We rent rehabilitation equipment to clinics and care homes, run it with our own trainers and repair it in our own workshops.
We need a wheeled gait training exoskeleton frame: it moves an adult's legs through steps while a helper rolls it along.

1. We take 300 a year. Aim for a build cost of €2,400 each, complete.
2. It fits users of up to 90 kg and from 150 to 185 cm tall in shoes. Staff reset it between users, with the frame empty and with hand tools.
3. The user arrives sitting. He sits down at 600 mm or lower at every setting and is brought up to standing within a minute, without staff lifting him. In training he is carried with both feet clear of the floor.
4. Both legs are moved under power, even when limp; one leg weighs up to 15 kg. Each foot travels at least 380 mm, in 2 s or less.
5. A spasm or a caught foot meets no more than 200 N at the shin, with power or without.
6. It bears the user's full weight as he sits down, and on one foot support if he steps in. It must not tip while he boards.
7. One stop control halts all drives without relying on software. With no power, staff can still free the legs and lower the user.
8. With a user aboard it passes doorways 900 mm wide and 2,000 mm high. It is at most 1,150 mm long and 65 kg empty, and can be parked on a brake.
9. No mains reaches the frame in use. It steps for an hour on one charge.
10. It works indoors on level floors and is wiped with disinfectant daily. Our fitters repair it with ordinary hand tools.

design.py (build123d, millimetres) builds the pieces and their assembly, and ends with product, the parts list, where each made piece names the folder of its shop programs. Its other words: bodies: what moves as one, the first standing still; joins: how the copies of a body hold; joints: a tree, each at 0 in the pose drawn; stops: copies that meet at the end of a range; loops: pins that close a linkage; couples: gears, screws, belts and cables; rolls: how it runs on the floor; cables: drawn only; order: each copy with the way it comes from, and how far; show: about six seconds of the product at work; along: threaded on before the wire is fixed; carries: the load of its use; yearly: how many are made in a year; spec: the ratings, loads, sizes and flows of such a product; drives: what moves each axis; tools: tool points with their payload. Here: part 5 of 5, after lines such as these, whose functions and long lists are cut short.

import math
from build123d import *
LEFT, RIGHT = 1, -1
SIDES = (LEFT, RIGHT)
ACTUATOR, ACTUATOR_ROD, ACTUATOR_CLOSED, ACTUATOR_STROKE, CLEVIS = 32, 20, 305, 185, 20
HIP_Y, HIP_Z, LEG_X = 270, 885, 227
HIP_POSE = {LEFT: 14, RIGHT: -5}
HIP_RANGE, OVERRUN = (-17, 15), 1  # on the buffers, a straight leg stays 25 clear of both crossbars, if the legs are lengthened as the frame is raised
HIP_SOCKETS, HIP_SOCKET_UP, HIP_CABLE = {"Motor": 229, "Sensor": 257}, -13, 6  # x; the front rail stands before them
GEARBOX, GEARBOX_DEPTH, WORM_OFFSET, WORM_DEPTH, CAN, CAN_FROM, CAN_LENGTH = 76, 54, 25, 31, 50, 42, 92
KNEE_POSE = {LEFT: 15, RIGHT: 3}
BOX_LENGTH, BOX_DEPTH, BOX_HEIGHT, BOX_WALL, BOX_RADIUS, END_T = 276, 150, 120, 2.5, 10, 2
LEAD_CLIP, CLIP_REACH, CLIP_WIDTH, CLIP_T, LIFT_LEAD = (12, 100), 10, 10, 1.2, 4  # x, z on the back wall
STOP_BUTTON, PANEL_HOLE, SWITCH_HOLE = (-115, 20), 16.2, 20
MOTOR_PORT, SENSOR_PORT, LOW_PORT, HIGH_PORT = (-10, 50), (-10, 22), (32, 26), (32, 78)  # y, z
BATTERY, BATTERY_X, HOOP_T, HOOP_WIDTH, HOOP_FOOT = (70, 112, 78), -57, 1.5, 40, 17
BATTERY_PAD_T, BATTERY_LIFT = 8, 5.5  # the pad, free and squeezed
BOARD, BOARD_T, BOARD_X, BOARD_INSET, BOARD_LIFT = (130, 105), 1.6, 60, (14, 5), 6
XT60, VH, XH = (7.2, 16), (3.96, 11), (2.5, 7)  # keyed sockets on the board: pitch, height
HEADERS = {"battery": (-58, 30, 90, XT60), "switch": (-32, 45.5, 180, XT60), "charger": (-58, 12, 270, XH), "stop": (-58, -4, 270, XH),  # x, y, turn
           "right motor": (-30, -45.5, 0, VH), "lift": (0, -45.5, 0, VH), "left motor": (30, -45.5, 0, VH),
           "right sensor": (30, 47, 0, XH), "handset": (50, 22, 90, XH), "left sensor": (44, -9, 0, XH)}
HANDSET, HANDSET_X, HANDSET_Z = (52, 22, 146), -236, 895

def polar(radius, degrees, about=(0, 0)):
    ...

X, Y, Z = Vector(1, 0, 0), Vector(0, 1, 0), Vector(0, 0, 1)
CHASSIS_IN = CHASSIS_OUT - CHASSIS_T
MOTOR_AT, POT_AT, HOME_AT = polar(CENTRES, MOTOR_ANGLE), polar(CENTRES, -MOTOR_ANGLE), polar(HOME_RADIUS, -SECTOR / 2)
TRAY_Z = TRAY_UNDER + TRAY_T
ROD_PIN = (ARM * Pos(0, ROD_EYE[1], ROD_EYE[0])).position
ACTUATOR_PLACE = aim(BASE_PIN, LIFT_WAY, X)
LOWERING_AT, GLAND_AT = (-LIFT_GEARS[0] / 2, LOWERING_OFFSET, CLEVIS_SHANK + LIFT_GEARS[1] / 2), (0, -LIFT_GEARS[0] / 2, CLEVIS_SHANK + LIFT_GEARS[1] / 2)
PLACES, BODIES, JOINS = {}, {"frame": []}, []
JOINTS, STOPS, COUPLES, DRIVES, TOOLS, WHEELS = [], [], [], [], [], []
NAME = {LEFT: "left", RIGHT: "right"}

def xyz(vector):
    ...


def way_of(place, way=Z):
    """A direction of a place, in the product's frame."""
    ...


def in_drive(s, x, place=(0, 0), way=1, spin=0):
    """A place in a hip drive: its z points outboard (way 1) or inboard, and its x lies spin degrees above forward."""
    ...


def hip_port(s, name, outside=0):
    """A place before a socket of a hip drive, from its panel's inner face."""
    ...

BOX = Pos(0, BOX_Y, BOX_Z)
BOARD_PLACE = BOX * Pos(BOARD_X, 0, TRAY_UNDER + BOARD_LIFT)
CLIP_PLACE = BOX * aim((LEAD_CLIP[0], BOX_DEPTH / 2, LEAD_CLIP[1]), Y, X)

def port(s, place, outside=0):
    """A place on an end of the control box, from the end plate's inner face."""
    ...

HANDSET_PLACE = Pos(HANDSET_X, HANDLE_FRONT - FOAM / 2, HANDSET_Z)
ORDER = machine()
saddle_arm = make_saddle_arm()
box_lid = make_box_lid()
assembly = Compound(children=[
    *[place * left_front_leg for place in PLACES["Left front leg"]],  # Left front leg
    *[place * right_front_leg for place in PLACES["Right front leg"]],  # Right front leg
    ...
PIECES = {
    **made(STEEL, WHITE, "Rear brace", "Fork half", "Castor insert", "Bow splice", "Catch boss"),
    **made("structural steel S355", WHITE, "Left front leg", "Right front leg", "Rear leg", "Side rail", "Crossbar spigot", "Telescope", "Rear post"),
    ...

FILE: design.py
# ================================================================ electrics
# Battery rail: the 7S3P pack gives 24 V and 20 A, through the board's 20 A fuse and the main switch. An outside 29.4 V 2 A charger feeds it through its socket and a diode.
# Motor rail: 24 V 16 A, from the battery rail through the relay. Its capacitors are charged through 1 kilohm first, and the relay closes only on a charged rail.
# Stop button: its first contact, behind a 0.5 A self-resetting fuse, feeds the relay's coil and that charging resistor; its second holds the three drivers on.
#   Either cuts all drives without software. The controller reads the second and the motor rail, so it finds a stuck relay, and it restarts only on a fresh key.
# Logic rail: 5 V 1 A from the step-down converter, for the controller; a 0.2 A self-resetting fuse lies before the two angle sensors and the handset.
# Sensor rail: 24 V from the battery rail through a 0.2 A self-resetting fuse, for the two home sensors.
# Hip motors: 3.2 A; each has a DRV8245 bridge, which keeps its own dead time, chops the current at 4 A whatever the controller does, and reports it at 0.66 V an ampere.
#   A motor cable with a 4-pin plug at each end, two 5 A pins a lead, reaches the drive. The worms are the brakes; behind them the limiters slip at 150 N on a shin cuff,
#   with power or without. The angle sensor turns with the sector, so a slip does not lose the leg's place.
# Lift actuator: 3 A, chopped at 4 A by the third bridge, on the lift lead and its 2-pin plug. Its screw locks itself, and its red knob lowers the user without power.
#   The lowered seat lies in a trailing leg's way. So the lift runs only while both hips stand plumb or forward of it, with the home sensors clear and the angle sensors agreeing,
#   and a hip goes behind plumb only after the lift has run onto its upper limit switch, which the controller tells by its current. Without power, the hips are released before the red knob is turned.
# Angle sensor (to an analogue input) and home sensor (to a digital input) of each hip: one sensor cable with a 5-pin plug at each end; each signal enters through a resistor.
# Handset: six keys to digital inputs, by its coiled cord on an 8-pin plug. There is no fan. Inside the box every lead ends in a keyed plug on the board.
COIL_TOP, COIL_BOTTOM, COIL_RADIUS, COIL_TURNS = (-217, -185, 628), (-212, -185, 272), 8.5, 34
LIFT_COIL_TOP, LIFT_COIL_BOTTOM, LIFT_COIL_TURNS = (-6, -2, 968), (-6, 8, 880), 19
PLUG_END, SOCKET_PINS = 40, -12  # from the end plate's inner face


def run(*corners):
    """Points and directions of a cable that leaves the first corner, sweeps round the others and ends at the last."""
    points = [Vector(c) for c in corners]
    spans = list(zip(points, points[1:]))
    shares = [0] + [0.5] * (len(spans) - 2) + [1]
    return [["frame", xyz(a + (b - a) * share), xyz((b - a).normalized())] for (a, b), share in zip(spans, shares)]


def cable(d, through, finish="black rubber"):
    return {"d": d, "finish": finish, "through": through}


def in_box(*corners):
    return [(BOX * Pos(corner)).position for corner in corners]


def at_port(s, place, *outside):
    return [port(s, place, x).position for x in outside]


def at_header(name, pole=0):
    """The way down into a plug on the board; pole -1 is its first and 1 its last."""
    x, y, turn, (pitch, high) = HEADERS[name]
    plug = BOARD_PLACE * Pos(x, y, BOARD_T) * Rot(0, 0, turn)
    return [(plug * Pos(pole * pitch / 2, 0, z)).position for z in (high + 24, high)]


def coil(top, bottom, turns, sag=0):
    """One that sags is stretched most at the top."""
    drop, through = Vector(bottom) - Vector(top), []
    place = lambda k: Vector(top) + drop * ((1 + sag) * k / turns - sag * (k / turns) ** 2) + Vector(polar(COIL_RADIUS, 360 * k))
    for k in (quarter / 4 for quarter in range(4 * turns + 1)):
        through.append(["frame", xyz(place(k)), xyz((place(k + 0.01) - place(k - 0.01)).normalized())])
    return through


def handset_cord():
    sleeve = HANDSET_PLACE.position + Vector(0, -HANDSET[1] / 2, -HANDSET[2] / 2 - 12)
    down = run(sleeve, sleeve - 50 * Z, (-226, -185, 712), (-211, -192, 656), (-209, -194, 644))
    back = run((-202, -175, 264), (-195, -160, 250), (-130, -135, 240), (-85, -90, 295), (-113, -60, 360), (-170, -35, 425), (-170, -35, 670), (-143, -50, 770),
               (-165, -56, 860), (-208, -58, 915), *at_port(RIGHT, HIGH_PORT, PLUG_END + 30, PLUG_END))
    return cable(4, down + coil(COIL_TOP, COIL_BOTTOM, COIL_TURNS, 0.3) + back)


def lift_lead():
    """The clip on the box's back takes the pull of its coil."""
    eye = (CLIP_PLACE * Pos(-CLIP_REACH, 0, LIFT_LEAD / 2 + CLIP_T)).position
    up = run(*at_port(LEFT, LOW_PORT, PLUG_END, PLUG_END + 24), (202, 0, 895), (110, 0, 895), (50, eye.Y, eye.Z + 24), eye + 24 * Z, eye + 6 * Z)
    clip = [["frame", xyz(eye - 6 * Z), xyz(-Z)]]
    down = run((4, 20, 868), (8, 22, 830), (38, 24, 760), (56, 26, 616), (44, 24, 500), (27, 42, 455), (22, 60, 440))
    gland = [["actuator", xyz((ACTUATOR_PLACE * Pos(GLAND_AT)).position), xyz(way_of(ACTUATOR_PLACE, Y))]]
    return cable(LIFT_LEAD, up + clip + coil(LIFT_COIL_TOP, LIFT_COIL_BOTTOM, LIFT_COIL_TURNS) + down + gland)


def hip_cables(s):
    """Two cables from the box to the drive's sockets, and three leads behind them. The motor cable's spare length hangs in a loop before the drive."""
    hand = lambda *corners: [(s * x, y, z) for x, y, z in corners]
    socket = lambda name, *outside: [hip_port(s, name, y).position for y in outside]
    can, lugs, tail = HIP_Z + MOTOR_AT[1] + WORM_OFFSET, in_drive(s, CHASSIS_IN - 4, (POT_AT[0], POT_AT[1] + 15)).position, in_drive(s, CHASSIS_IN - 22, HOME_AT).position
    loop = hand((245, -35, 936), (290, -12, 905), (288, -2, 845), (245, 0, 826), (208, 0, 850))
    motor = run(*at_port(s, MOTOR_PORT, PLUG_END, PLUG_END + 50), *loop, *socket("Motor", PLUG_END + 45, PLUG_END))
    sensor = run(*at_port(s, SENSOR_PORT, PLUG_END, PLUG_END + 45), *hand((250, -40, 895)), *socket("Sensor", PLUG_END + 50, PLUG_END))
    motor_lead = run(*socket("Motor", SOCKET_PINS, SOCKET_PINS - 22), *hand((208, 180, 895), (200, 215, can), (200, 265, can), (CHASSIS_IN - WORM_DEPTH - CAN / 2, 265, can)))
    angle_lead = run(*socket("Sensor", SOCKET_PINS, SOCKET_PINS - 20), lugs - 16 * s * X, lugs)
    home_lead = run(tail, tail - 22 * s * X, *hand((243, 165, 850)), *[point - 4 * Z for point in socket("Sensor", SOCKET_PINS - 18, SOCKET_PINS)])
    return [cable(HIP_CABLE, motor), cable(HIP_CABLE, sensor), cable(HIP_CABLE, motor_lead), cable(3, angle_lead), cable(3, home_lead)]


def box_wiring():
    top, wires = TRAY_Z + BATTERY_LIFT + BATTERY[2], []
    for pole, colour in ((-1, "red plastic"), (1, "black plastic")):
        y = HEADERS["battery"][1] - pole * XT60[0] / 2
        wires.append(cable(3, run(*in_box((-38, y, top), (-38, y, top + 18), (-5, y, top + 18)), *at_header("battery", -pole)), colour))
        lug = port(RIGHT, (LOW_PORT[0], LOW_PORT[1] + 3.5 * pole), END_T - 22).position
        wires.append(cable(3, run(lug, lug + 14 * X, *in_box((-100, 64, 32 + 3.5 * pole), (-15, 65, 40 + 3.5 * pole), (20, 62, 62 + 3.5 * pole)), *at_header("switch", pole)), "red plastic"))
        x, y = STOP_BUTTON[0] + 3 * pole, STOP_BUTTON[1]  # two cores a contact, long enough to lay the lid beside the box
        slack = in_box((x, y, BOX_HEIGHT + END_T - 34), (x, y, 72), (x, 2 * pole, 72), (x + 4, 2 * pole, 102), (90, 2 * pole - 10, 102), (90, 2 * pole - 30, 80), (10, 2 * pole - 20, 75))
        wires.append(cable(2.5, run(*slack, *at_header("stop", 2 * pole)), "yellow plastic"))
    inside = lambda s, place: at_port(s, place, SOCKET_PINS, SOCKET_PINS - 20)
    for pole, colour in ((-1, "red plastic"), (1, "black plastic")):
        for s, place, name, way in ((RIGHT, MOTOR_PORT, "right motor", [(-102, -64, 46), (-10, -65, 50), (22, -56, 56)]), (LEFT, MOTOR_PORT, "left motor", [(96, -36, 56)]),
                                    (LEFT, LOW_PORT, "lift", [(85, 5, 55), (62, -32, 58)]), (LEFT, HIGH_PORT, "charger", [(12, 14, 66)])):
            lead = [corner + Vector(0, 0, 2.5 * pole) for corner in inside(s, place) + in_box(*way)]
            wires.append(cable(2.5, run(*lead, *at_header(name, pole)), colour))
    for s, place, name, way in ((RIGHT, SENSOR_PORT, "right sensor", [(-104, 10, 48), (-102, 65, 52), (-20, 68, 56), (60, 66, 56)]), (LEFT, SENSOR_PORT, "left sensor", []),
                                (RIGHT, HIGH_PORT, "handset", [(-100, 44, 106), (105, 30, 104)])):
        start = inside(s, place) if way else at_port(s, place, SOCKET_PINS, SOCKET_PINS - 10) + in_box((118, -10, 44))
        wires.append(cable(3, run(*start, *in_box(*way), *at_header(name)), "grey plastic"))
    return wires


CABLES = [handset_cord(), lift_lead(), *hip_cables(LEFT), *hip_cables(RIGHT), *box_wiring()]

SWING = 45  # the user bends the knee so far as a foot passes; a helper rolls the frame by its push handles


def gait(left_hip, right_hip, left_knee, right_knee, rolled):
    """A pose of the legs, in degrees from plumb and from straight."""
    hips = {f"{NAME[s]} hip": angle - HIP_POSE[s] for s, angle in zip(SIDES, (left_hip, right_hip))}
    knees = {f"{NAME[s]} knee": angle - KNEE_POSE[s] for s, angle in zip(SIDES, (left_knee, right_knee))}
    return {"move": {**hips, **knees, "roll": rolled}, "seconds": 0.7}


product = {
    "name": "Wheeled gait training exoskeleton frame",
    "yearly": 300,
    "pieces": PIECES,
    "bodies": BODIES,
    "joins": JOINS,
    "joints": JOINTS,
    "stops": STOPS,
    "loops": [{"between": ["saddle", "actuator rod"], "at": xyz(ROD_PIN), "axis": [1, 0, 0]}],
    "couples": COUPLES,
    "drives": DRIVES,
    "tools": TOOLS,
    "rolls": {"along": [0, -1, 0], "wheels": WHEELS},
    "cables": CABLES,
    "order": ORDER,
    "show": [
        gait(0, 0, 5, 5, 0),
        {"move": {"lift": -ACTUATOR_STROKE}, "seconds": 1.2},
        {"move": {"lift": 0}, "seconds": 1.4},
        gait(0, 0, 5, SWING, 80),
        gait(*HIP_RANGE, 10, 5, 160),
        gait(0, 0, SWING, 5, 240),
        gait(*HIP_RANGE[::-1], 5, 10, 320),
        gait(*HIP_POSE.values(), *KNEE_POSE.values(), 340),
    ],
    "carries": [{"on": ["Saddle cover-1"], "newtons": 900}],
    "spec": {"grams": 53000, "volts": 24, "watts": 300,
             "loads": [{"on": "Foot disc-1", "newtons": 900, "way": [0, 0, -1], "at": TOOLS[0]["at"]},  # a user who steps in, on one plate; in the gait the saddle carries him
                       {"on": "Lift seat cover-1", "newtons": 900, "way": [0, 0, -1], "at": TOOLS[-1]["at"]}]},  # and on the way up the lift seat does
}
